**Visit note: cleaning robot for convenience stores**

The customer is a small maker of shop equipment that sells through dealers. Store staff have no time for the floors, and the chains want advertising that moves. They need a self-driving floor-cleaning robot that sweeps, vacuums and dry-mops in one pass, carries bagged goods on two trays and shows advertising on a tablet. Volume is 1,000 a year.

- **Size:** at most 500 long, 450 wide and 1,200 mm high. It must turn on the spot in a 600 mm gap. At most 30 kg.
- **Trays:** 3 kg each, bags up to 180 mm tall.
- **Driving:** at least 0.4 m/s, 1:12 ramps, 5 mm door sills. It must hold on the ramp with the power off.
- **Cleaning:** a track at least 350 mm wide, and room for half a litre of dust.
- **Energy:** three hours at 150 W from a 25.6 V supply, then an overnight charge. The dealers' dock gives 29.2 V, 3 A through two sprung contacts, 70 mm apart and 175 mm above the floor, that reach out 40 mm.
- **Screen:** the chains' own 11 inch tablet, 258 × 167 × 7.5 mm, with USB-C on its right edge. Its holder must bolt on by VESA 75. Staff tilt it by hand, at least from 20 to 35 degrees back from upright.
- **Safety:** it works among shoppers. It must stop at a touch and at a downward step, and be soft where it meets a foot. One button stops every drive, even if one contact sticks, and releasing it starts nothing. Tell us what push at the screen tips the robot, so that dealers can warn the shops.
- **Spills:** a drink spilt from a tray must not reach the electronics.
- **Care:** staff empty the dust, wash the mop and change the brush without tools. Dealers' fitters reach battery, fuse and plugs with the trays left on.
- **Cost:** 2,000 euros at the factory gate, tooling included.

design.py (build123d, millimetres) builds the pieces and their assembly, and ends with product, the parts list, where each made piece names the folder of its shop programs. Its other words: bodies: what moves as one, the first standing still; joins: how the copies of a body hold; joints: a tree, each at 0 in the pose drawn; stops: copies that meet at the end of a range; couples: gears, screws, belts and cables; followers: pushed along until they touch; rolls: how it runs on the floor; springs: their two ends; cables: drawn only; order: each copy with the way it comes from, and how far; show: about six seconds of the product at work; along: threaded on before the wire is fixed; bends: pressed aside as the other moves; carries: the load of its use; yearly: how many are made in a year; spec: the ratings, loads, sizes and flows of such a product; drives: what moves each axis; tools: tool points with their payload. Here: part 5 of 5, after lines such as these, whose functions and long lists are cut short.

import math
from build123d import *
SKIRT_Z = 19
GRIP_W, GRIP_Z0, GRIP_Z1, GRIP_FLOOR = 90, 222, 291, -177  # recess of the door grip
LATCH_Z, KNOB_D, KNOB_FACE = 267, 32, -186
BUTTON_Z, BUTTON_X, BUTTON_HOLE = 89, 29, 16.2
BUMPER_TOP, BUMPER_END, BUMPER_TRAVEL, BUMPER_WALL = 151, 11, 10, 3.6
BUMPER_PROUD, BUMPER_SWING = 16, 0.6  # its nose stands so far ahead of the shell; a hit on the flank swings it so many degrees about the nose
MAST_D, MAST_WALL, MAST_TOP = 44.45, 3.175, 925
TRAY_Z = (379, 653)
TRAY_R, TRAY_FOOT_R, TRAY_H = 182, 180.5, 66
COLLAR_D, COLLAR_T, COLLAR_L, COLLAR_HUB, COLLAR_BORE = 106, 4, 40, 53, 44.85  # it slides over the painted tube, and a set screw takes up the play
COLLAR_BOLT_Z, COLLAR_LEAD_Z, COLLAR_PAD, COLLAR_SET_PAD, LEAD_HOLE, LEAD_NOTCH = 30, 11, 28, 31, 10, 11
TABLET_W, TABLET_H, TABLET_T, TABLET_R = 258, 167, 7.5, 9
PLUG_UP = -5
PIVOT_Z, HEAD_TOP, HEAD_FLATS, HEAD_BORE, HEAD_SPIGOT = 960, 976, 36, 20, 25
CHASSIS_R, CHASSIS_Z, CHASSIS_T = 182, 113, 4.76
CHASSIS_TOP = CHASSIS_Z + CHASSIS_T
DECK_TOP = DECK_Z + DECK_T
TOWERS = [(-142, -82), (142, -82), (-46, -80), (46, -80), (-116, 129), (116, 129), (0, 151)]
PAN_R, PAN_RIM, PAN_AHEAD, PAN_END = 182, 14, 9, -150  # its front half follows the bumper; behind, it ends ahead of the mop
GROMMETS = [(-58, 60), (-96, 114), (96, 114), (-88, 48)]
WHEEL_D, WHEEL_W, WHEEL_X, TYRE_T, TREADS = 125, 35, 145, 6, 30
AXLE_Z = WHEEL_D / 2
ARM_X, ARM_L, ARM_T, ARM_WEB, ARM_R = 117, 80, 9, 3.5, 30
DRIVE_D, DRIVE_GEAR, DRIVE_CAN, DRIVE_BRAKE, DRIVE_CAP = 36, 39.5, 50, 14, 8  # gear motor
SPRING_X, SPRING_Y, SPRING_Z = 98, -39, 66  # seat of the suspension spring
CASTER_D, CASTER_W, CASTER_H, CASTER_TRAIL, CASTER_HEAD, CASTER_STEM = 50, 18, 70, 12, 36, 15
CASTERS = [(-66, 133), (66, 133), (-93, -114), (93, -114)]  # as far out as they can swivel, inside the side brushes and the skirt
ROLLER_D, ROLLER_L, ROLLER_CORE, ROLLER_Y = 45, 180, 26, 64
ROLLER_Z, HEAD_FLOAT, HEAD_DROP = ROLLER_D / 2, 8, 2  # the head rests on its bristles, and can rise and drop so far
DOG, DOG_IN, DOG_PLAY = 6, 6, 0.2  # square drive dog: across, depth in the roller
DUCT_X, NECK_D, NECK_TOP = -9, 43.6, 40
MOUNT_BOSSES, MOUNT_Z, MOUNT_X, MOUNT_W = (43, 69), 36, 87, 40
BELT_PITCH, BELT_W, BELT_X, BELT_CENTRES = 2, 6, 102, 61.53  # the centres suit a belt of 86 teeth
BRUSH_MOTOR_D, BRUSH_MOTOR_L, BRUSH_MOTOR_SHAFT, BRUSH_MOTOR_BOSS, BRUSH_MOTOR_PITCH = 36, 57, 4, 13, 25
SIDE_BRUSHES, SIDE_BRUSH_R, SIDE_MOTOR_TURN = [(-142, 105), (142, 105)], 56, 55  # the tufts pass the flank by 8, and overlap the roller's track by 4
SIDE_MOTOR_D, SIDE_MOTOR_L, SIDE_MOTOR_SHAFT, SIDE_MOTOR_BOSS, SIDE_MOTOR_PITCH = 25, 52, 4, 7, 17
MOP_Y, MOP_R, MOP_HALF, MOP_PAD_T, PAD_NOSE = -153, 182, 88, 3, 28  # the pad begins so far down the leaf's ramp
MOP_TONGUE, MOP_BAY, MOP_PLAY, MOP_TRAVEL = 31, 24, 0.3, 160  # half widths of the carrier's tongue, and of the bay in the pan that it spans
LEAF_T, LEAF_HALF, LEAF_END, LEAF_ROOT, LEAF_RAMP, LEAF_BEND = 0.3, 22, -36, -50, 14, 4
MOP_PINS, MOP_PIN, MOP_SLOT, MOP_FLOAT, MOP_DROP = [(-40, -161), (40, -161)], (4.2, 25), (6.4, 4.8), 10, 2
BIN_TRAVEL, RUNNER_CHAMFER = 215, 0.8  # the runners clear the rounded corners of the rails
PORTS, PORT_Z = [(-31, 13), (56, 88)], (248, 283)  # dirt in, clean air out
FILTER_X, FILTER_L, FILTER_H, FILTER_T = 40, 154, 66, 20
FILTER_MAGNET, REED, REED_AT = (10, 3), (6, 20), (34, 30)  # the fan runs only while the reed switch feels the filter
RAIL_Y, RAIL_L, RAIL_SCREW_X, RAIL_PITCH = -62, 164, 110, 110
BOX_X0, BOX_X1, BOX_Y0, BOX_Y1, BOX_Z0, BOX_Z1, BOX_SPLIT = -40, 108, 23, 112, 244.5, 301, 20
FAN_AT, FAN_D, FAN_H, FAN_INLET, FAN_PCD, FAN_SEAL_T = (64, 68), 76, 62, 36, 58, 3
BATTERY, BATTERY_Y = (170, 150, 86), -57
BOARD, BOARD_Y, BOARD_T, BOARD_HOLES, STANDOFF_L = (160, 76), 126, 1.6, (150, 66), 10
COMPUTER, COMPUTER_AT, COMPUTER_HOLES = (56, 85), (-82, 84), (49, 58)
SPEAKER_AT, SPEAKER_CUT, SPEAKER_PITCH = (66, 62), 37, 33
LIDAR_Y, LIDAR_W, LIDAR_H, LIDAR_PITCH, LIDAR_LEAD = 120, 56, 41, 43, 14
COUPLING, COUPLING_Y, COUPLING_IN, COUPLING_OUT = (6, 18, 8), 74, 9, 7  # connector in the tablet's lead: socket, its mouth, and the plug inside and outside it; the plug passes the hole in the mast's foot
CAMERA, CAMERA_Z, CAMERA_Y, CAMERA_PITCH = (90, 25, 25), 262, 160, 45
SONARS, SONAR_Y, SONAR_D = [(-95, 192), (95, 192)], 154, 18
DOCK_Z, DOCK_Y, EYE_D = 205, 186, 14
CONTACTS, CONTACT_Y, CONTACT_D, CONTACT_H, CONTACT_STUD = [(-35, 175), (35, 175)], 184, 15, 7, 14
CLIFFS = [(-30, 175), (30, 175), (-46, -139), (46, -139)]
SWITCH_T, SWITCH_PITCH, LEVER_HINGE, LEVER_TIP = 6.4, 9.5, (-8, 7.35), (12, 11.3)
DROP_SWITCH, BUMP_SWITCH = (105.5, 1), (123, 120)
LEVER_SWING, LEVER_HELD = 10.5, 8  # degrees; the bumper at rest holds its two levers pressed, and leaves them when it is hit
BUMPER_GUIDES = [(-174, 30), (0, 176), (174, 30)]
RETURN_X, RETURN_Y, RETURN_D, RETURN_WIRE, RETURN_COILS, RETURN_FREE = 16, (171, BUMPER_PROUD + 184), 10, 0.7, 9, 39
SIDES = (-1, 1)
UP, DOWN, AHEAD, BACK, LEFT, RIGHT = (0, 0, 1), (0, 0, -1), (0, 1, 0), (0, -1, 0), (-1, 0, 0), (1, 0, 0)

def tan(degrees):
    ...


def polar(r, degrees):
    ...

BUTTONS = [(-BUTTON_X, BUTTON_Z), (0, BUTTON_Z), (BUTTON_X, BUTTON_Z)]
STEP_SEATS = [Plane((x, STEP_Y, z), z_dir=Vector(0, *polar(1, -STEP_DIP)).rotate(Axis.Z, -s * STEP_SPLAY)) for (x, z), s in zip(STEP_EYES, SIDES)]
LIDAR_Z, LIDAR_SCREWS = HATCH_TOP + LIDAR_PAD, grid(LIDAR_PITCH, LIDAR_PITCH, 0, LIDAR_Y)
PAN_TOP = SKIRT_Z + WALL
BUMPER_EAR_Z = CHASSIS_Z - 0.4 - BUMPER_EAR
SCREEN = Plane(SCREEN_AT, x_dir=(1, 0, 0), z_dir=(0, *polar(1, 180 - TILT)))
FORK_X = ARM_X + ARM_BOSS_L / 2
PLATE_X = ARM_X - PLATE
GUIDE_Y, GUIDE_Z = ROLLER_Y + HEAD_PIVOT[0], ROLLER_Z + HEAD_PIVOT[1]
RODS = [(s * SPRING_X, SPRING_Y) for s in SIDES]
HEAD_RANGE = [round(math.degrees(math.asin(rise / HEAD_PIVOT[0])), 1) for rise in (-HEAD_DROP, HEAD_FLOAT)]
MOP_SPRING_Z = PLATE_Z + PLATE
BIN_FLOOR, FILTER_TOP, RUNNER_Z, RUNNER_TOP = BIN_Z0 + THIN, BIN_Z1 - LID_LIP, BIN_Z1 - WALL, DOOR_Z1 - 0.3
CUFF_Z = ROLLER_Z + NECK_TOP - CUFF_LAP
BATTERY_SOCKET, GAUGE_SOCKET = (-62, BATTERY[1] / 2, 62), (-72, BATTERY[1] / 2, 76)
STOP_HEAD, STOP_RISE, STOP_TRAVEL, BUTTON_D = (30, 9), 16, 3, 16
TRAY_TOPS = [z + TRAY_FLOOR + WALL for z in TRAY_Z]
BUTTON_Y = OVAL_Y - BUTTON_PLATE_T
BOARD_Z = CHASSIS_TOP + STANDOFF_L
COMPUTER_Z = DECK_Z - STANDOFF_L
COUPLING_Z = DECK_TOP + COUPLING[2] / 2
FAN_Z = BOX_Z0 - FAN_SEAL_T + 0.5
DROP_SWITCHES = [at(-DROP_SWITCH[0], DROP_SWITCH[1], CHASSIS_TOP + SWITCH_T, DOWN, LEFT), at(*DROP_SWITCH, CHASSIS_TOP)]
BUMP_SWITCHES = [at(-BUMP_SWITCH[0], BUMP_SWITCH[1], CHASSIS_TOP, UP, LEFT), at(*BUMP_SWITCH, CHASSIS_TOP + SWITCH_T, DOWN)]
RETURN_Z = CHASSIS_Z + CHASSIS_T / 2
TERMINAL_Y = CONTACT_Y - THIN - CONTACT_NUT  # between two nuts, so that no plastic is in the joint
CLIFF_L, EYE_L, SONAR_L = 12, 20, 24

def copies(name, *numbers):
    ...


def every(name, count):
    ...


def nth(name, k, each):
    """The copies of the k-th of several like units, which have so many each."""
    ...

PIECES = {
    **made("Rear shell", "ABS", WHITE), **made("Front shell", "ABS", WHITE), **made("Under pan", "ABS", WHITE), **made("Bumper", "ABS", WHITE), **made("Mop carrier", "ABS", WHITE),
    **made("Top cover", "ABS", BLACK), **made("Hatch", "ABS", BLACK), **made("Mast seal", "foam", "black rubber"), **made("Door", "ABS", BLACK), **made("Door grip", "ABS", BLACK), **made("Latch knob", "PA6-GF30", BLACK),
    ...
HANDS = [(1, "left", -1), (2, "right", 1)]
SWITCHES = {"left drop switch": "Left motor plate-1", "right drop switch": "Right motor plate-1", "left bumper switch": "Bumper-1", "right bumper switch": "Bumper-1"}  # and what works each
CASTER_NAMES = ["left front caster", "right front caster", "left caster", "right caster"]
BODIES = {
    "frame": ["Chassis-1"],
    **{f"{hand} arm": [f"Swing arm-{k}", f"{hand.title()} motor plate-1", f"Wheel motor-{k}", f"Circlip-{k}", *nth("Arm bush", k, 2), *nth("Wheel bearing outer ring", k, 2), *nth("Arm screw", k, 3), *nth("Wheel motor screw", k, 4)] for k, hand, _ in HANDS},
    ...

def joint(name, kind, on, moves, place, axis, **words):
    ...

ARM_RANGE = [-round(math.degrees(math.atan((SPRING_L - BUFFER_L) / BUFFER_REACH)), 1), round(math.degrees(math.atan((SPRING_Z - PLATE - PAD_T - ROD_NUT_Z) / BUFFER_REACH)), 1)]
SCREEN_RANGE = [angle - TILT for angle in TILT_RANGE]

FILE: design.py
MOP_RANGE = [round(math.degrees(math.asin(rise / reach)), 1) for rise, reach in ((-MOP_DROP, LEAF_ROOT - MOP_PINS[0][1]), (MOP_FLOAT, MOP_R + LEAF_ROOT))]

JOINTS = [
    *[joint(f"{hand} suspension", "hinge", "frame", f"{hand} arm", (s * FORK_X, ARM_L, AXLE_Z), RIGHT, range=ARM_RANGE, holds_by="load") for _, hand, s in HANDS],
    *[joint(f"{hand} wheel", "hinge", f"{hand} arm", f"{hand} wheel", (s * WHEEL_X, 0, AXLE_Z), LEFT) for _, hand, s in HANDS],
    *[joint(f"{name} swivel", "hinge", "frame", f"{name} fork", (x, y, CASTER_H), UP) for name, (x, y) in zip(CASTER_NAMES, CASTERS)],
    *[joint(f"{name} wheel", "hinge", f"{name} fork", f"{name} wheel", (x, y - CASTER_TRAIL, CASTER_D / 2), LEFT) for name, (x, y) in zip(CASTER_NAMES, CASTERS)],
    joint("head float", "hinge", "frame", "brush head", (0, GUIDE_Y, GUIDE_Z), LEFT, range=HEAD_RANGE, holds_by="load"),
    joint("mop tray", "slide", "frame", "mop tray", (0, PAN_END, PAN_TOP), BACK, range=[0, MOP_TRAVEL], comes_out=True, holds_by=["Catch strike-1", "Catch magnet-1"]),
    joint("mop float", "hinge", "mop tray", "mop", (0, LEAF_ROOT, PAN_TOP), LEFT, range=MOP_RANGE, flexes="Mop leaf-1"),
    joint("roller", "hinge", "brush head", "roller", (0, ROLLER_Y, ROLLER_Z), LEFT),
    joint("brush motor", "hinge", "brush head", "brush motor rotor", (MOUNT_X, ROLLER_Y, ROLLER_Z + BELT_CENTRES), LEFT),
    *[joint(f"{hand} side brush", "hinge", "frame", f"{hand} side brush", (*SIDE_BRUSHES[k - 1], PAN_TOP), (0, 0, s)) for k, hand, s in HANDS],
    joint("fan", "hinge", "frame", "impeller", (*FAN_AT, FAN_Z), UP),
    joint("bumper", "turn-slide", "frame", "bumper", (0, BUMPER_GUIDES[1][1], BUMPER_EAR_Z), BACK, about=UP, range={"slide": [0, BUMPER_TRAVEL], "turn": [-BUMPER_SWING, BUMPER_SWING]}, after={"bumper.slide": BUMPER_TRAVEL / 2}),
    joint("drawer", "slide", "frame", "drawer", (0, RAIL_Y, RUNNER_Z), BACK, range=[0, BIN_TRAVEL], comes_out=True, after={"latch": 90}),
    joint("latch", "hinge", "drawer", "latch", (0, GRIP_FLOOR, LATCH_Z), BACK, range=[0, 90], holds_by=["Wave washer-1", "Door-1"]),
    joint("screen tilt", "hinge", "frame", "screen", (0, 0, PIVOT_Z), LEFT, range=SCREEN_RANGE, holds_by=["Friction washer-1", "Left cheek-1"]),
    joint("stop button", "slide", "frame", "stop mushroom", (0, BUTTON_Y, BUTTON_Z), AHEAD, range=[0, STOP_TRAVEL], holds_by=["Stop mushroom-1", "Emergency stop-1"]),
    *[joint(name, "hinge", "frame", name, (place * Pos(*LEVER_HINGE, SWITCH_T / 2)).position, -Plane(place).z_dir, range=[-held, LEVER_SWING - held])
      for name, place, held in zip(SWITCHES, DROP_SWITCHES + BUMP_SWITCHES, (0, 0, LEVER_HELD, LEVER_HELD))],
]

JOINS = [
    *[[f"{a}-{k}", f"{b}-{k}", how] for k in (1, 2) for a, b, how in (
        ("Tyre", "Wheel hub", "glue"), ("Side brush", "Side motor shaft", "press"), ("Bump stop", "Spring rod", "press"), ("Rebound pad", "Spring rod", "press"),
        ("Pivot clip", "Pivot pin", "snap"), ("Wheel hub", "Hub sleeve", "overmould"), ("Circlip", "Swing arm", "snap"))],
    *[[name, f"Swing arm-{k}", "press"] for k in (1, 2) for name in nth("Arm bush", k, 2) + nth("Wheel bearing outer ring", k, 2)],
    *[[name, "Brush hood-1", "press"] for name in every("Hood insert", 3)],  # all inserts are knurled and set with heat
    *[[name, "Under pan-1", "press"] for name in every("Pan insert", 2)],
    *[[name, "Top cover-1", "press"] for name in every("Cover insert", 4)],
    *[[name, "Mop plate-1", "press"] for name in every("Mop pin", 2)],
    *[[name, "Filter-1", "glue"] for name in every("Filter magnet", 2)],
    ["Mop plate-1", "Mop leaf-1", "glue"], ["Reed switch-1", "Air box-1", "glue"], ["Lead socket-1", "Deck-1", "glue"], ["Mast seal-1", "Mast collar-1", "press"],
    *[[name, "Chassis-1", "snap"] for name in every("Grommet", 4)], ["Grommet-5", "Deck-1", "snap"],
    *[[name, "Door-1", "press"] for name in every("Door insert", 4)],
    *[[name, "Cradle-1", "press"] for name in every("Cradle insert", 4)],
    *[[name, f"Post-{k}", "press"] for k in range(1, 5) for name in copies("Post pin", k, k + 4) + nth("Deck nut", k, 2)],
    *[[name, f"Pivot bracket-{k}", "press"] for k in (1, 2) for name in nth("Bracket dowel", k, 2)],
    ["Roller bearing outer ring-2", "Belt case-1", "press"], ["Roller bearing outer ring-3", "Belt cover-1", "press"], ["Roller bearing inner ring-2", "Roller shaft-1", "press"],
    ["Stop pin-1", "Mast head-1", "press"], ["Lead bush-1", "Mast collar-1", "press"], ["Duct cuff-1", "Riser-1", "press"], ["Cuff tie-1", "Duct cuff-1", "clamp"], ["Bin lid-1", "Dust bin-1", "snap"],
    ["Tablet plug-1", "Tablet-1", "press"],  # the springs of the socket hold it
    ["Mop pad-1", "Mop leaf-1", "glue"],  # hook-and-loop tape, so that it comes off for washing
    ["Guard lip-1", "Brush guard-1", "glue"], ["Filter seal-1", "Filter-1", "glue"], ["Dirt elbow-1", "Air box-1", "glue"], ["Strap pad-1", "Battery strap-1", "glue"],
    ["Riser-1", "Air box-1", "glue"], ["Port gasket-1", "Air box-1", "glue"], ["Box gasket-1", "Deck-1", "glue"], ["Price card-1", "Tray-2", "glue"], ["Fender-1", "Bumper-1", "glue"],
]


def put(names, way=None, travel=0, **words):
    names = [names] if isinstance(names, str) else names
    return {"put": names, **({"from": list(way), "travel": travel} if way else {}), **words}


def group(name, *steps):
    return {"group": name, "steps": list(steps)}


def roller_bearing(k):
    return [f"Roller bearing outer ring-{k}", f"Roller bearing inner ring-{k}"]


def wheel_module(k, hand, s):
    out, inward = (s, 0, 0), (-s, 0, 0)
    return [
        group(f"{hand} arm", put(f"Swing arm-{k}"),
              *[put([f"Wheel bearing outer ring-{n}", f"Wheel bearing inner ring-{n}"], inward, 35) for n in (2 * k, 2 * k - 1)],
              put(f"Circlip-{k}", inward, 20), put(f"Arm bush-{2 * k - 1}", inward, 12), put(f"Arm bush-{2 * k}", out, 12)),
        group(f"{hand} wheel", put(f"Hub sleeve-{k}"), put(f"Wheel hub-{k}", out, 40), put(f"Tyre-{k}", out, 40)),
        group(f"{hand} drive", put([f"Wheel motor-{k}", f"Wheel motor shaft-{k}"]), put(f"{hand.title()} motor plate-1", out, 55), put(nth("Wheel motor screw", k, 4), out, 12),
              put(f"Axle-{k}", out, 25), put(f"@{hand} arm", out, 65), put(nth("Arm screw", k, 3), inward, 14),
              put(f"Wheel spacer-{k}", out, 35), put(f"Wheel key-{k}", AHEAD, 8), put(f"@{hand} wheel", out, 55), put(f"Hub washer-{k}", out, 18), put(f"Hub nut-{k}", out, 14)),
        put(f"Spring rod-{k}", UP, 95), put(f"Bump stop-{k}", DOWN, 90), put(f"Wheel spring-{k}", DOWN, 90), put(f"@{hand} drive", DOWN, 90),  # the rod is longer than the free spring, and guides it
        put(f"Pivot pin-{k}", inward, 52), put(f"Pivot clip-{k}", BACK, 14), put(f"Rebound pad-{k}", DOWN, 15), put(f"Rod nut-{k}", DOWN, 15),
    ]


SCREEN_OUT, SCREEN_IN, SCREEN_UP = tuple(SCREEN.z_dir), tuple(-SCREEN.z_dir), tuple(SCREEN.y_dir)
# Set screws, caster stems, the guide screws and all screws of the wheel modules go in with thread locker.
# Liquid locker cracks ABS: the brush head's shoulder and button screws have a dry nylon patch, and its tapping and thumb screws go in plain.
ORDER = [
    put("Chassis-1"), put(every("Grommet", 4), UP, 10),
    *[step for k, hand, _ in HANDS for step in (group(f"{hand} bracket", put(f"Pivot bracket-{k}"), put(nth("Bracket dowel", k, 2), UP, 10)), put(f"@{hand} bracket", DOWN, 20))], put(every("Bracket screw", 4), DOWN, 10),
    put(every("Caster post", 4), DOWN, 20), put(every("Caster screw", 4), UP, 16), put("Head guide-1", DOWN, 20), put(every("Guide screw", 2), UP, 16),
    *[step for side in HANDS for step in wheel_module(*side)],
    group("bumper", put("Bumper-1"), put("Fender-1", AHEAD, 30)),
    put(every("Bumper spring", 2), AHEAD, 30), put("@bumper", AHEAD, 200), put(every("Bumper washer", 3), DOWN, 5), put(every("Bumper screw", 3), DOWN, 14),
    *[put([f"Microswitch-{k}", f"Switch lever-{k}"], UP, 12) for k in range(1, 5)], put(every("Switch screw", 8), UP, 14),

    put(every("Board standoff", 4), UP, 10), put("Main board-1", UP, 15), put(every("Board screw", 4), UP, 10),
    put("Speaker-1", UP, 15), put(every("Speaker screw", 4), UP, 10), put("Wall sensor-1", UP, 40), put(every("Wall sensor screw", 2), UP, 10),
    put(every("Shell bracket", 2), UP, 10), put(every("Shell bracket screw", 2), UP, 10),
    *[step for k in range(1, 5) for step in (
        group(f"post {k}", put(f"Post-{k}"), put([f"Post pin-{k}", *nth("Deck nut", k, 2)], DOWN, 10), put(f"Post pin-{k + 4}", UP, 10)), put(f"@post {k}", UP, 20))],
    put(every("Post screw", 8), UP, 10), put(every("Stop washer", 4), UP, 10), put(every("Battery stop", 4), UP, 12), put(every("Strap hook", 2), UP, 10),

    group("air box", put("Air box-1"), put("Riser-1", DOWN, 20), put("Reed switch-1", DOWN, 20), put("Dirt elbow-1", UP, 60), put("Fan seal-1", DOWN, 10), put(["Fan-1", "Impeller-1"], DOWN, 20), put(every("Fan screw", 3), UP, 75), put("Port gasket-1", BACK, 10)),
    group("deck", put("Deck-1"), put("Grommet-5", UP, 10), put("Mast collar-1", UP, 10), put(every("Foot screw", 4), DOWN, 14), put("Box gasket-1", DOWN, 10), put("@air box", DOWN, 20), put(every("Air box screw", 4), DOWN, 12),
          put(every("Bin rail", 2), DOWN, 10), put(every("Rail screw", 4), DOWN, 10), put(every("Computer standoff", 4), DOWN, 10), put("Computer-1", DOWN, 15), put(every("Computer screw", 4), DOWN, 10),
          put(nth("Shell bracket", 2, 2), DOWN, 10), put(nth("Shell bracket screw", 2, 2), DOWN, 10)),
    put("@deck", UP, 250), put(every("Deck screw", 8), UP, 18),

    group("belt case", put("Belt case-1"), put(roller_bearing(2), RIGHT, 10)),
    group("belt cover", put("Belt cover-1"), put(roller_bearing(3), LEFT, 25)),
    group("roller drive", put("Roller shaft-1"), put("Roller pulley-1", RIGHT, 20), put("Roller pulley screw-1", AHEAD, 16)),
    group("brush head", put("Brush hood-1"), put(every("Hood insert", 3), DOWN, 8), put("Brush motor mount-1", UP, 15), put(every("Mount screw", 2), UP, 14),
          put(["Brush motor-1", "Brush motor shaft-1"], UP, 35), put(every("Brush motor screw", 2), RIGHT, 10), put("Motor pulley-1", RIGHT, 20), put("Motor pulley screw-1", AHEAD, 10), put("@belt case", RIGHT, 25),
          put("Belt-1", path=[[0, 0, 45], [15, 0, 0]]), put("@roller drive", RIGHT, 30),  # the motor is then drawn up in its slots, to tighten the belt
          put("@belt cover", RIGHT, 25), put(every("Belt cover screw", 2), RIGHT, 16)),
    put("Duct cuff-1", DOWN, 15), put("Cuff tie-1", in_place="tied"), put("@brush head", DOWN, 90), *[put([f"Head pivot screw-{k}", f"Head stop screw-{k}"], (s, 0, 0), 14) for k, _, s in HANDS],
    *[put([f"Caster head-{k}", f"Caster fork-{k}", f"Caster wheel-{k}"], DOWN, 20) for k in range(1, 5)],
    group("roller", put("Roller brush-1"), put(roller_bearing(1), LEFT, 10)),
    group("brush guard", put("Brush guard-1"), put("Guard lip-1", BACK, 10)),
    put("@roller", path=[[-DOG_IN - 0.5, 0, 0], [0, 0, -50]]), put("@brush guard", DOWN, 30), put(every("Guard thumb screw", 3), DOWN, 12),  # the roller is changed this way too, without tools

    group("rear shell", put("Rear shell-1"), put("Button plate-1", BACK, 20), put(["Emergency stop-1", "Stop mushroom-1"], BACK, 50), put(["Power button-1", "Home button-1"], BACK, 50), put(every("Button nut", 3), AHEAD, 35)),
    group("front shell", put("Front shell-1"), put("Depth camera-1", AHEAD, 35), put(every("Camera screw", 2), BACK, 10), put(every("Sonar", 2) + ["Dock receiver-1"], AHEAD, 45), put(every("Sonar nut", 2) + ["Receiver nut-1"], BACK, 25),
          *[step for k, seat in enumerate(STEP_SEATS, 1) for step in (put(f"Step sensor-{k}", path=[list(seat.z_dir * 13), [0, 50, 0]]), put(f"Step sensor nut-{k}", -seat.z_dir, 15))],
          put(every("Charging contact", 2), AHEAD, 25), put(nth("Contact nut", 1, 2), BACK, 15), put(every("Ring terminal", 2), BACK, 15), put(nth("Contact nut", 2, 2), BACK, 15)),
    put("@rear shell", BACK, 200), put(every("Shell screw", 4), UP, 10), put(copies("Shell screw", 5, 6), DOWN, 10),
    group("under pan", put("Under pan-1"), put(every("Cliff sensor", 4), DOWN, 16), put(every("Cliff sensor nut", 4), UP, 12),
          put(every("Pan insert", 2), UP, 8), put(["Catch housing-1", "Catch magnet-1"], UP, 10), put(every("Catch screw", 2), UP, 20),
          *[put([f"Side motor-{k}", f"Side motor shaft-{k}"], UP, 20) for k in (1, 2)], put(every("Side motor screw", 4), DOWN, 10), put(every("Side brush", 2), DOWN, 12)),
    put("@under pan", DOWN, 120), put(every("Pan washer", len(TOWERS)), DOWN, 100), put(every("Pan screw", len(TOWERS)), DOWN, 100),
    group("mop", put("Mop plate-1"), put(every("Mop pin", 2), DOWN, 30), put("Mop leaf-1", DOWN, 10), put("Mop pad-1", DOWN, 10), put(every("Mop spring", 2), UP, 30)),
    group("mop tray", put("Mop carrier-1"), put("Catch strike-1", AHEAD, 10), put(every("Strike screw", 2), AHEAD, 12), put(every("Strike nut", 2), BACK, 6),
          put("@mop", DOWN, 20), put(every("Leaf screw", 2), DOWN, 10), put(every("Mop pin washer", 2), UP, 5), put(every("Mop pin screw", 2), UP, 10)),
    put("@mop tray", BACK, MOP_TRAVEL),

    # The tablet's lead is drawn, small plug first, through the loose mast head and mast and out by the hole in the open foot collar. The split bush closes round it there, and the mast's notch comes down over both.
    # Collars and trays pass over the loose head, which gets its stop pin after them.
    put("Mast seal-1", UP, 30), put("Lead bush-1", AHEAD, 15), put("Mast-1", UP, 50), put(["Lead socket-1", "Lead plug-1"], UP, 10),
    put("Collar bolt-1", RIGHT, 70), put("Collar nut-1", LEFT, 15), put("Collar set screw-1", BACK, 12),
    group("top cover", put("Top cover-1"), put(every("Cover insert", 4), UP, 8)),
    group("hatch", put("Hatch-1"), put("Scanner seal-1", UP, 10), put("Laser scanner-1", UP, 10), put(every("Scanner screw", 4), DOWN, 12)),
    put("@top cover", path=[[0, 0, 7], [0, -240, 0]]), put(every("Cover screw", 4), UP, 30), put("@hatch", AHEAD, 160), put(every("Hatch screw", 4), UP, 10),
    *[step for k, z in enumerate(TRAY_Z, 1) for step in (
        put(f"Mast collar-{k + 1}", UP, MAST_TOP - z + COLLAR_L), put(f"Collar bolt-{k + 1}", RIGHT, 70), put(f"Collar nut-{k + 1}", LEFT, 15), put(f"Collar set screw-{k + 1}", BACK, 12),
        put(f"Tray-{k}", UP, MAST_TOP - z + 10), put(nth("Tray washer", k, 4), UP, 5), put(nth("Tray screw", k, 4), UP, 24))],
    put("Price card-1", BACK, 20),
    group("mast head", put("Mast head-1"), put("Stop pin-1", RIGHT, 55)),
    put("@mast head", UP, 30), put("Head screw-1", BACK, 14), put("Head screw-2", AHEAD, 14),
    *[step for k, hand, s in HANDS for step in (put(f"Friction washer-{k}", (s, 0, 0), 10), put(f"{hand.title()} cheek-1", (s, 0, 0), 15))],
    put("Tilt bolt-1", RIGHT, 60), put("Disc spring-1", LEFT, 15), put("Tilt nut-1", LEFT, 15),
    group("cradle", put("Cradle-1"), put(every("Cradle insert", 4), SCREEN_IN, 10)),
    put("@cradle", SCREEN_OUT, 20), put(every("Cradle screw", 4), SCREEN_IN, 12), put(["Tablet-1", "Tablet display-1"], SCREEN_UP, 170), put("Tablet plug-1", RIGHT, 20),

    # The front is still open, and every lead is plugged in now. The battery goes in through the bin door.
    group("strap", put("Battery strap-1"), put("Strap pad-1", DOWN, 95)), group("battery", put("Battery-1"), put("@strap", UP, 95)),
    put("@battery", BACK, 240), put(every("Strap screw", 2), UP, 10),
    put("@front shell", AHEAD, 200), put(every("Front shell screw", 4), AHEAD, 30),

    group("filter", put("Filter-1"), put("Filter magnet-1", BACK, 8), put("Filter magnet-2", AHEAD, 8), put("Filter seal-1", RIGHT, 20)),
    group("drawer", put("Door-1"), put(every("Door insert", 4), AHEAD, 10), put("Door grip-1", BACK, 20), put(every("Grip screw", 2), AHEAD, 14), put("Latch knob-1", BACK, 30), put("Wave washer-1", AHEAD, 10), put("Latch cam-1", AHEAD, 10),
          put("Cam washer-1", AHEAD, 5), put("Cam screw-1", AHEAD, 16), put("Dust bin-1", AHEAD, 60), put(every("Door screw", 4), AHEAD, 16), put("@filter", UP, 90), put("Bin lid-1", UP, 20)),
    put("@drawer", BACK, BIN_TRAVEL),  # it goes in with the latch open, which is then turned
]

# ---- Harness. Sockets of the main board, about its middle.
REAR_ROW, FRONT_ROW, FRONT_PITCH, SIDE_ROW = -31, 32, 9.5, 75
SOCKETS = {name: (x, REAR_ROW) for name, x in (("computer", -62), ("battery", -44), ("dock", -30.5), ("stop", -18.5), ("left wheel", -2), ("right wheel", 17), ("power", 31), ("home", 40), ("roller", 49.5), ("fan", 62))}
SOCKETS |= {name: ((k - 7) * FRONT_PITCH, FRONT_ROW) for k, name in enumerate((
    "wall", "left drop", "left bump", "left step", "left front cliff", "left sonar", "tablet", "dock eye",
    "right sonar", "right front cliff", "right step", "right bump", "right drop", "left side brush", "right side brush"))}
SOCKETS |= {"gauge": (-SIDE_ROW, -20), "left rear cliff": (-SIDE_ROW, -FRONT_PITCH), "right rear cliff": (-SIDE_ROW, 0), "filter": (SIDE_ROW, 2)}
BOARD_TOP, UNDER_Z = BOARD_Z + BOARD_T, 96


def plug(name, z, aside=0):
    """The last corner of a lead, at that height, and its end on the socket."""
    x, y = SOCKETS[name]
    return [(x + aside, BOARD_Y + y, z), (x + aside, BOARD_Y + y, BOARD_TOP)]


def rise(k, angle, low, high):
    """Two corners, under and over the k-th grommet of the chassis; each lead has its own side of the bore."""
    (x, y), (dx, dy) = GROMMETS[k], polar(5.8, angle)
    return [(x + dx, y + dy, low), (x + dx, y + dy, high)]


def lead(d, *corners, finish="black rubber"):
    """A cable along these corners, each rounded to over three diameters; a corner may name the body that carries it."""
    bodies = [corner[0] if isinstance(corner[0], str) else "frame" for corner in corners]
    points = [Vector(*corner[-3:]) for corner in corners]
    ways = [(b - a).normalized() for a, b in zip(points, points[1:])]
    stops = [(bodies[0], points[0], ways[0])]
    for body, point, before, after in zip(bodies[1:], points[1:], ways, ways[1:]):
        reach = 3.3 * d * tan(before.get_angle(after) / 2)
        stops += [(body, point - before * reach, before), (body, point + after * reach, after)]
    stops.append((bodies[-1], points[-1], ways[-1]))
    return {"d": d, "finish": finish, "through": [[body, [round(v, 2) for v in point], [round(v, 3) for v in way]] for body, point, way in stops]}


def on_screen(x, y, z):
    return ("screen", *SCREEN.from_local_coords((x, y, z)))


WHEEL_SOCKET_X = PLATE_X - DRIVE_GEAR - DRIVE_CAN - DRIVE_BRAKE / 2
MOTOR_TAGS_X, MOTOR_TAGS_Z = MOUNT_X - BRUSH_MOTOR_L - 2, ROLLER_Z + BELT_CENTRES
BUTTON_TAGS_Y, ROW_Y = BUTTON_Y + 26, BOARD_Y + REAR_ROW
USB_Y, USB_Z, HEADER_Y, HEADER_Z = COMPUTER_AT[1] + COMPUTER[1] / 2 + 1, COMPUTER_Z - 9, COMPUTER_AT[1] - COMPUTER[1] / 2 + 5, COMPUTER_Z - BOARD_T - 7
LEAD_Z, LEAD_Y = DECK_TOP + COLLAR_LEAD_Z, 6.5
PLUG_AT = (TABLET_W / 2 + 9.5, PLUG_UP - 17, -TABLET_T / 2)

# Electrics
# 25.6 V from the battery, 15 A fuse on the main board, by the 7 mm battery lead; the pack's fuel gauge reports by a 3 mm serial lead.
# The two charging contacts feed it through a diode, 29.2 V 3 A, by two 3 mm wires, and the controller reads their voltage. The dock's sprung contacts reach over the bumper.
# The latching power button (3 mm lead, behind a 0.5 A resettable fuse) turns on both 5 V converters and feeds the stop circuit.
# Motor rail, 25.6 V, 7 A running and 12.4 A peak, behind two 16 A relays in series. Each NC contact of the stop button (4.5 mm lead, four cores) carries one relay's coil current, so either cuts every drive.
#   The first relay is held by a latch that a stop clears and only the home button sets. The controller closes the second once a resistor has charged the rail; it reads both stop loops and the voltage behind each relay.
#   A MOSFET connects that resistor only for the 0.1 s before the second relay closes, and is off in a reset: with the relay open, the rail is dead.
#   When the first relay drops, its back contact puts 4.7 ohm across the rail: that empties it, and brakes the wheel motors through their drivers' diodes.
#   Each wheel motor's spring brake is lifted by its own supply, so it closes at a stop, when switched off and with a flat battery: 2.4 N m a wheel, where a 1:12 ramp asks 0.8.
#   A diode to the battery and a suppressor take what the wheel motors generate as they slow down. To be pushed by hand, the robot stays on and lets its motors coast.
#   Wheel motors: drivers, brakes and encoders built in, 1.4 A, 3 A peak, a 3 A fuse each; six cores each, 5 mm (supply, speed, direction, two encoder phases).
#   Fan: driver built in, 2.8 A, 5 A fuse; 4.5 mm lead (supply, speed).
#   Roller motor: 1 A, 3 A peak, 1.5 A resettable fuse; 4 mm lead. Side motors: 0.3 A, a 0.5 A resettable fuse each; 3 mm leads. Each has a MOSFET, and a shunt by which the controller sees a jam.
# 5 V 3 A from each of the board's two step-down converters: one for the computer and what hangs on it, 2.6 A (4.5 mm lead, with the serial link), one for the tablet (3.5 mm lead up the mast) and the sensors.
#   Inputs of the controller: the home button, the filter's reed switch, two wheel-drop and two bumper switches, two step and four cliff sensors, two sonars, dock receiver, wall sensor; a lead each, 2.5 or 3 mm.
#   The fan and the brushes run only while the reed switch is closed. A bumper switch opens when hit, so a broken lead stops the robot too.
#   The robot slows to 0.15 m/s when the camera, a sonar or a step sensor sees anything within 0.4 m; from that speed it stops inside the bumper's stroke, with the fender in reserve.
#   On the computer: laser scanner and depth camera by USB, 4 mm, and the speaker, 3 mm.
# The tablet's lead is in two lengths, which meet in a keyed connector under the hatch. The leads of the scanner and the front shell have loops, to be plugged in with their covers held off.
CABLES = [
    lead(7, (BATTERY_SOCKET[0], BATTERY_Y + BATTERY_SOCKET[1] + 6, CHASSIS_TOP + BATTERY_SOCKET[2]), (BATTERY_SOCKET[0], 50, CHASSIS_TOP + BATTERY_SOCKET[2]), *plug("battery", CHASSIS_TOP + BATTERY_SOCKET[2]), finish="red rubber"),
    *[lead(3, (x, TERMINAL_Y - 2, z + 17), (x, TERMINAL_Y - 2, z + 32), *plug("dock", z + 20, 2 * s), finish=colour) for (x, z), s, colour in zip(CONTACTS, SIDES, ("red rubber", "black rubber"))],
    lead(4.5, (0, BUTTON_TAGS_Y, BUTTON_Z), (0, -110, BUTTON_Z), (-62, 10, UNDER_Z), *rise(0, 180, UNDER_Z, 158), *plug("stop", 158)),
    *[lead(3, (x, BUTTON_TAGS_Y, z), (x, -110, z), (-20 + x / 4, -40, 102), (-58 + x / 6, 12, 102), *rise(0, angle, 100, top), (-40, ROW_Y + 6, top), *plug(name, top))
      for (x, z), angle, top, name in zip(BUTTONS[::2], (240, 120), (176, 182), ("power", "home"))],
    lead(5, ("left arm", -WHEEL_SOCKET_X, DRIVE_D / 2 + 1, AXLE_Z), ("left arm", -WHEEL_SOCKET_X, 38, AXLE_Z), *rise(0, 300, 76, 164), (-38, ROW_Y, 164), *plug("left wheel", 164)),
    lead(5, ("right arm", WHEEL_SOCKET_X, DRIVE_D / 2 + 1, AXLE_Z), ("right arm", WHEEL_SOCKET_X, 36, AXLE_Z), (WHEEL_SOCKET_X, 36, UNDER_Z + 3), (-28, 33, UNDER_Z + 3), *rise(0, 0, UNDER_Z, 170), (-36, ROW_Y, 170), *plug("right wheel", 170)),
    lead(4, ("brush head", MOTOR_TAGS_X, ROLLER_Y + 4.5, MOTOR_TAGS_Z), ("brush head", MOTOR_TAGS_X, ROLLER_Y + 42, MOTOR_TAGS_Z), (-45, ROLLER_Y + 42, UNDER_Z), *rise(0, 60, UNDER_Z, 188), (-38, ROW_Y + 12, 188), *plug("roller", 188)),
    lead(4.5, *[(FAN_AT[0], FAN_AT[1] - 5, z) for z in (FAN_Z - FAN_H, 151)], *plug("fan", 151)),
    lead(2.5, (*REED_AT, BOX_Z0 - REED[1]), (*REED_AT, 176), (100, 40, 176), (100, 100, 182), *plug("filter", 182)),
    lead(4.5, (COMPUTER_AT[0] + 10, HEADER_Y, HEADER_Z), (COMPUTER_AT[0] + 10, HEADER_Y, 230), *plug("computer", 200)),
    lead(3, (SPEAKER_AT[0], SPEAKER_AT[1] - 15, CHASSIS_TOP + 13), (SPEAKER_AT[0], 32, CHASSIS_TOP + 13), (40, 30, 148), (COMPUTER_AT[0] - 10, 30, 148), (COMPUTER_AT[0] - 10, HEADER_Y, 210), (COMPUTER_AT[0] - 10, HEADER_Y, HEADER_Z)),
    lead(4, (0, LIDAR_Y + 3, LIDAR_Z), (0, LIDAR_Y + 3, USB_Z), (-30, 150, USB_Z), (COMPUTER_AT[0] + 13.5, 150, USB_Z), (COMPUTER_AT[0] + 13.5, USB_Y, USB_Z)),
    lead(4, (0, CAMERA_Y, CAMERA_Z), (0, 142, CAMERA_Z), (-45, 142, CAMERA_Z), (COMPUTER_AT[0], 150, USB_Z), (COMPUTER_AT[0], USB_Y, USB_Z)),
    lead(3, (0, DOCK_Y - EYE_L, DOCK_Z), (0, 112, DOCK_Z), (0, 112, 172), *plug("dock eye", 172)),
    lead(3, (GAUGE_SOCKET[0], BATTERY_Y + GAUGE_SOCKET[1] + 6, CHASSIS_TOP + GAUGE_SOCKET[2]), *plug("gauge", CHASSIS_TOP + GAUGE_SOCKET[2])),
    lead(3, (*CLIFFS[2], SKIRT_Z + CLIFF_L), (*CLIFFS[2], UNDER_Z), (-76, -20, UNDER_Z), *rise(3, 180, UNDER_Z, 152), *plug("left rear cliff", 152)),
    lead(3, (*CLIFFS[3], SKIRT_Z + CLIFF_L), (*CLIFFS[3], 106), (-62, -100, 106), (-70, -20, 100), *rise(3, 0, 98, 158), *plug("right rear cliff", 158)),
    lead(3, (-170, -10, 138), (-150, -10, 138), (-125, -10, 160), (-92, 60, 160), *plug("wall", 172)),
    *[cable for k, hand, s in HANDS for cable in (
        lead(3, (SONARS[k - 1][0], SONAR_Y - SONAR_L, SONARS[k - 1][1]), (SONARS[k - 1][0], 109, SONARS[k - 1][1]), *plug(f"{hand} sonar", SONARS[k - 1][1])),
        lead(2.5, (s * DROP_SWITCH[0], DROP_SWITCH[1] - 3, CHASSIS_TOP + SWITCH_T / 2), (s * DROP_SWITCH[0], -22, CHASSIS_TOP + SWITCH_T / 2), (s * DROP_SWITCH[0], -22, 146), (s * 104, 60, 146), *plug(f"{hand} drop", 152)),
        lead(2.5, *[(s * (BUMP_SWITCH[0] - 4), BUMP_SWITCH[1] + ahead, z) for ahead, z in ((3, CHASSIS_TOP + SWITCH_T / 2), (12, CHASSIS_TOP + SWITCH_T / 2), (12, 158))], (s * 60, 136, 158), *plug(f"{hand} bump", 158)),
        lead(3, (*SIDE_BRUSHES[k - 1], PAN_TOP + SIDE_MOTOR_L + 2), (*SIDE_BRUSHES[k - 1], UNDER_Z), *rise(k, 90 - 90 * s, UNDER_Z, 164), (s * 25 + 45, 136, 164), *plug(f"{hand} side brush", 164)),
        lead(3, (*CLIFFS[k - 1], SKIRT_Z + CLIFF_L), (*CLIFFS[k - 1], UNDER_Z), (s * 82, 154, UNDER_Z), *rise(k, 90, UNDER_Z, 170), (s * 50, 130, 170), *plug(f"{hand} front cliff", 170)),
        lead(3, *[tuple(STEP_SEATS[k - 1].offset(-CLIFF_L - back).origin) for back in (0, 12)], (s * 50, 122, 252), (s * 50, 122, 180), *plug(f"{hand} step", 180)))],
    lead(3.5, *plug("tablet", 205)[::-1], (9, 133, 240), (9, 133, LEAD_Z), (9, 116, LEAD_Z), (0, 100, COUPLING_Z), (0, COUPLING_Y + COUPLING[1], COUPLING_Z)),
    lead(3.5, (0, COUPLING_Y - COUPLING_OUT, COUPLING_Z), (0, 58, COUPLING_Z), (0, 40, LEAD_Z), (0, LEAD_Y, LEAD_Z), (0, LEAD_Y, HEAD_TOP + 36), on_screen(60, 62, -58), on_screen(PLUG_AT[0] - 8, -20, -32), on_screen(PLUG_AT[0], -46, -25), on_screen(PLUG_AT[0], -40, PLUG_AT[2]), on_screen(*PLUG_AT)),
]

product = {
    "name": "In-store cleaning and display robot",
    "yearly": 1000,
    "pieces": PIECES,
    "bodies": BODIES,
    "joins": JOINS,
    "joints": JOINTS,
    "stops": [
        *[{"joint": f"{hand} suspension", "at": end, "between": [f"{hand.title()} motor plate-1", f"{name}-{k}"]} for k, hand, _ in HANDS for end, name in zip(ARM_RANGE, ("Bump stop", "Rebound pad"))],
        *[{"joint": "head float", "at": end, "between": ["Brush hood-1", "Head stop screw-1"]} for end in HEAD_RANGE],
        *[{"joint": "bumper.slide", "at": end, "between": ["Bumper-1", "Bumper screw-2"]} for end in (0, BUMPER_TRAVEL)],
        *[{"joint": "latch", "at": end, "between": ["Latch cam-1", "Door-1"]} for end in (0, 90)],
        *[{"joint": "screen tilt", "at": end, "between": ["Left cheek-1", "Stop pin-1"]} for end in SCREEN_RANGE],
    ],
    "couples": [{"follows": "brush motor", "drive": "roller", "between": ["Motor pulley-1", "Roller pulley-1"], "belt": "Belt-1"}],
    "rolls": {"along": list(AHEAD), "wheels": [[f"{hand} wheel", f"Tyre-{k}"] for k, hand, _ in HANDS] + [[f"{name} wheel", f"Caster wheel-{k}"] for k, name in enumerate(CASTER_NAMES, 1)]},
    "followers": [{"joint": name, "between": [f"Switch lever-{k}", pusher], "toward": -1} for k, (name, pusher) in enumerate(SWITCHES.items(), 1)],
    "bends": [["Duct cuff-1", "Brush hood-1"], *[["Mop leaf-1", name] for name in ("Mop carrier-1", *every("Leaf screw", 2))]],
    "springs": [
        *[{"copy": f"Wheel spring-{k}", "from": [f"{hand} arm", [*RODS[k - 1], SPRING_Z]], "to": ["frame", [*RODS[k - 1], CHASSIS_Z]]} for k, hand, _ in HANDS],
        *[{"copy": f"Bumper spring-{k}", "from": ["frame", [s * RETURN_X, RETURN_Y[0], RETURN_Z]], "to": ["bumper", [s * RETURN_X, RETURN_Y[1], RETURN_Z]]} for k, _, s in HANDS],
        *[{"copy": f"Mop spring-{k}", "from": ["mop", [*spot, MOP_SPRING_Z]], "to": ["mop tray", [*spot, PAN_TOP]]} for k, spot in enumerate(MOP_PINS, 1)],
    ],
    "drives": [
        *[{"joint": f"{hand} wheel", "by": [f"Wheel motor-{k}", f"Wheel motor shaft-{k}"], "rated": 1.6, "peak": 4, "speed": 456, "brake": True} for k, hand, _ in HANDS],
        {"joint": "roller", "by": ["Brush motor-1", "Brush motor shaft-1"], "rated": 0.2, "peak": 0.6, "speed": 6600},
        *[{"joint": f"{hand} side brush", "by": [f"Side motor-{k}", f"Side motor shaft-{k}"], "rated": 0.05, "peak": 0.15, "speed": 900} for k, hand, _ in HANDS],
        {"joint": "fan", "by": ["Fan-1", "Impeller-1"], "rated": 0.035, "peak": 0.06, "speed": 90000},
    ],
    "tools": [{"on": f"Tray-{k}", "at": [0, -TRAY_R / 3, z], "payload_kg": 3} for k, z in enumerate(TRAY_TOPS, 1)],
    "carries": [{"on": [f"Tray-{k}"], "newtons": 30} for k in (1, 2)],
    "cables": CABLES,
    "order": ORDER,
    "show": [
        {"move": {"roll": 500, "roller": 1800, "left side brush": 720, "right side brush": 720, "fan": 3600}, "seconds": 2.5, "steady": True},
        {"move": {"bumper.slide": BUMPER_TRAVEL, "head float": HEAD_RANGE[1], "mop float": MOP_RANGE[1], "screen tilt": SCREEN_RANGE[0]}, "seconds": 0.8},
        {"move": {"bumper.slide": 0, "head float": 0, "mop float": 0, "screen tilt": 0, "latch": 90}, "seconds": 0.8},
        {"move": {"drawer": 130, "mop tray": 100}, "seconds": 1},
        {"move": {"drawer": 0, "mop tray": 0}, "seconds": 0.8},
        {"move": {"latch": 0}, "seconds": 0.4},
    ],
    "spec": {
        "grams": 25000,
        "volts": 25.6, "watts": 150, "run_hours": 3,
        "mates": [["Cradle-1", "VESA 75"]],
        "flows": [  # from the brush head to the filter, and from the filter through the slots of the grille to the fan
            {"of": "air", "in": [DUCT_X, ROLLER_Y, CUFF_Z], "out": [FILTER_X - FILTER_T, RAIL_Y, PORT_Z[0]], "bore": 25},
            {"of": "air", "in": [FILTER_X + 2 * FILTER_T, RAIL_Y, PORT_Z[0]], "out": [*FAN_AT, BOX_Z0], "bore": 5}],
    },
}
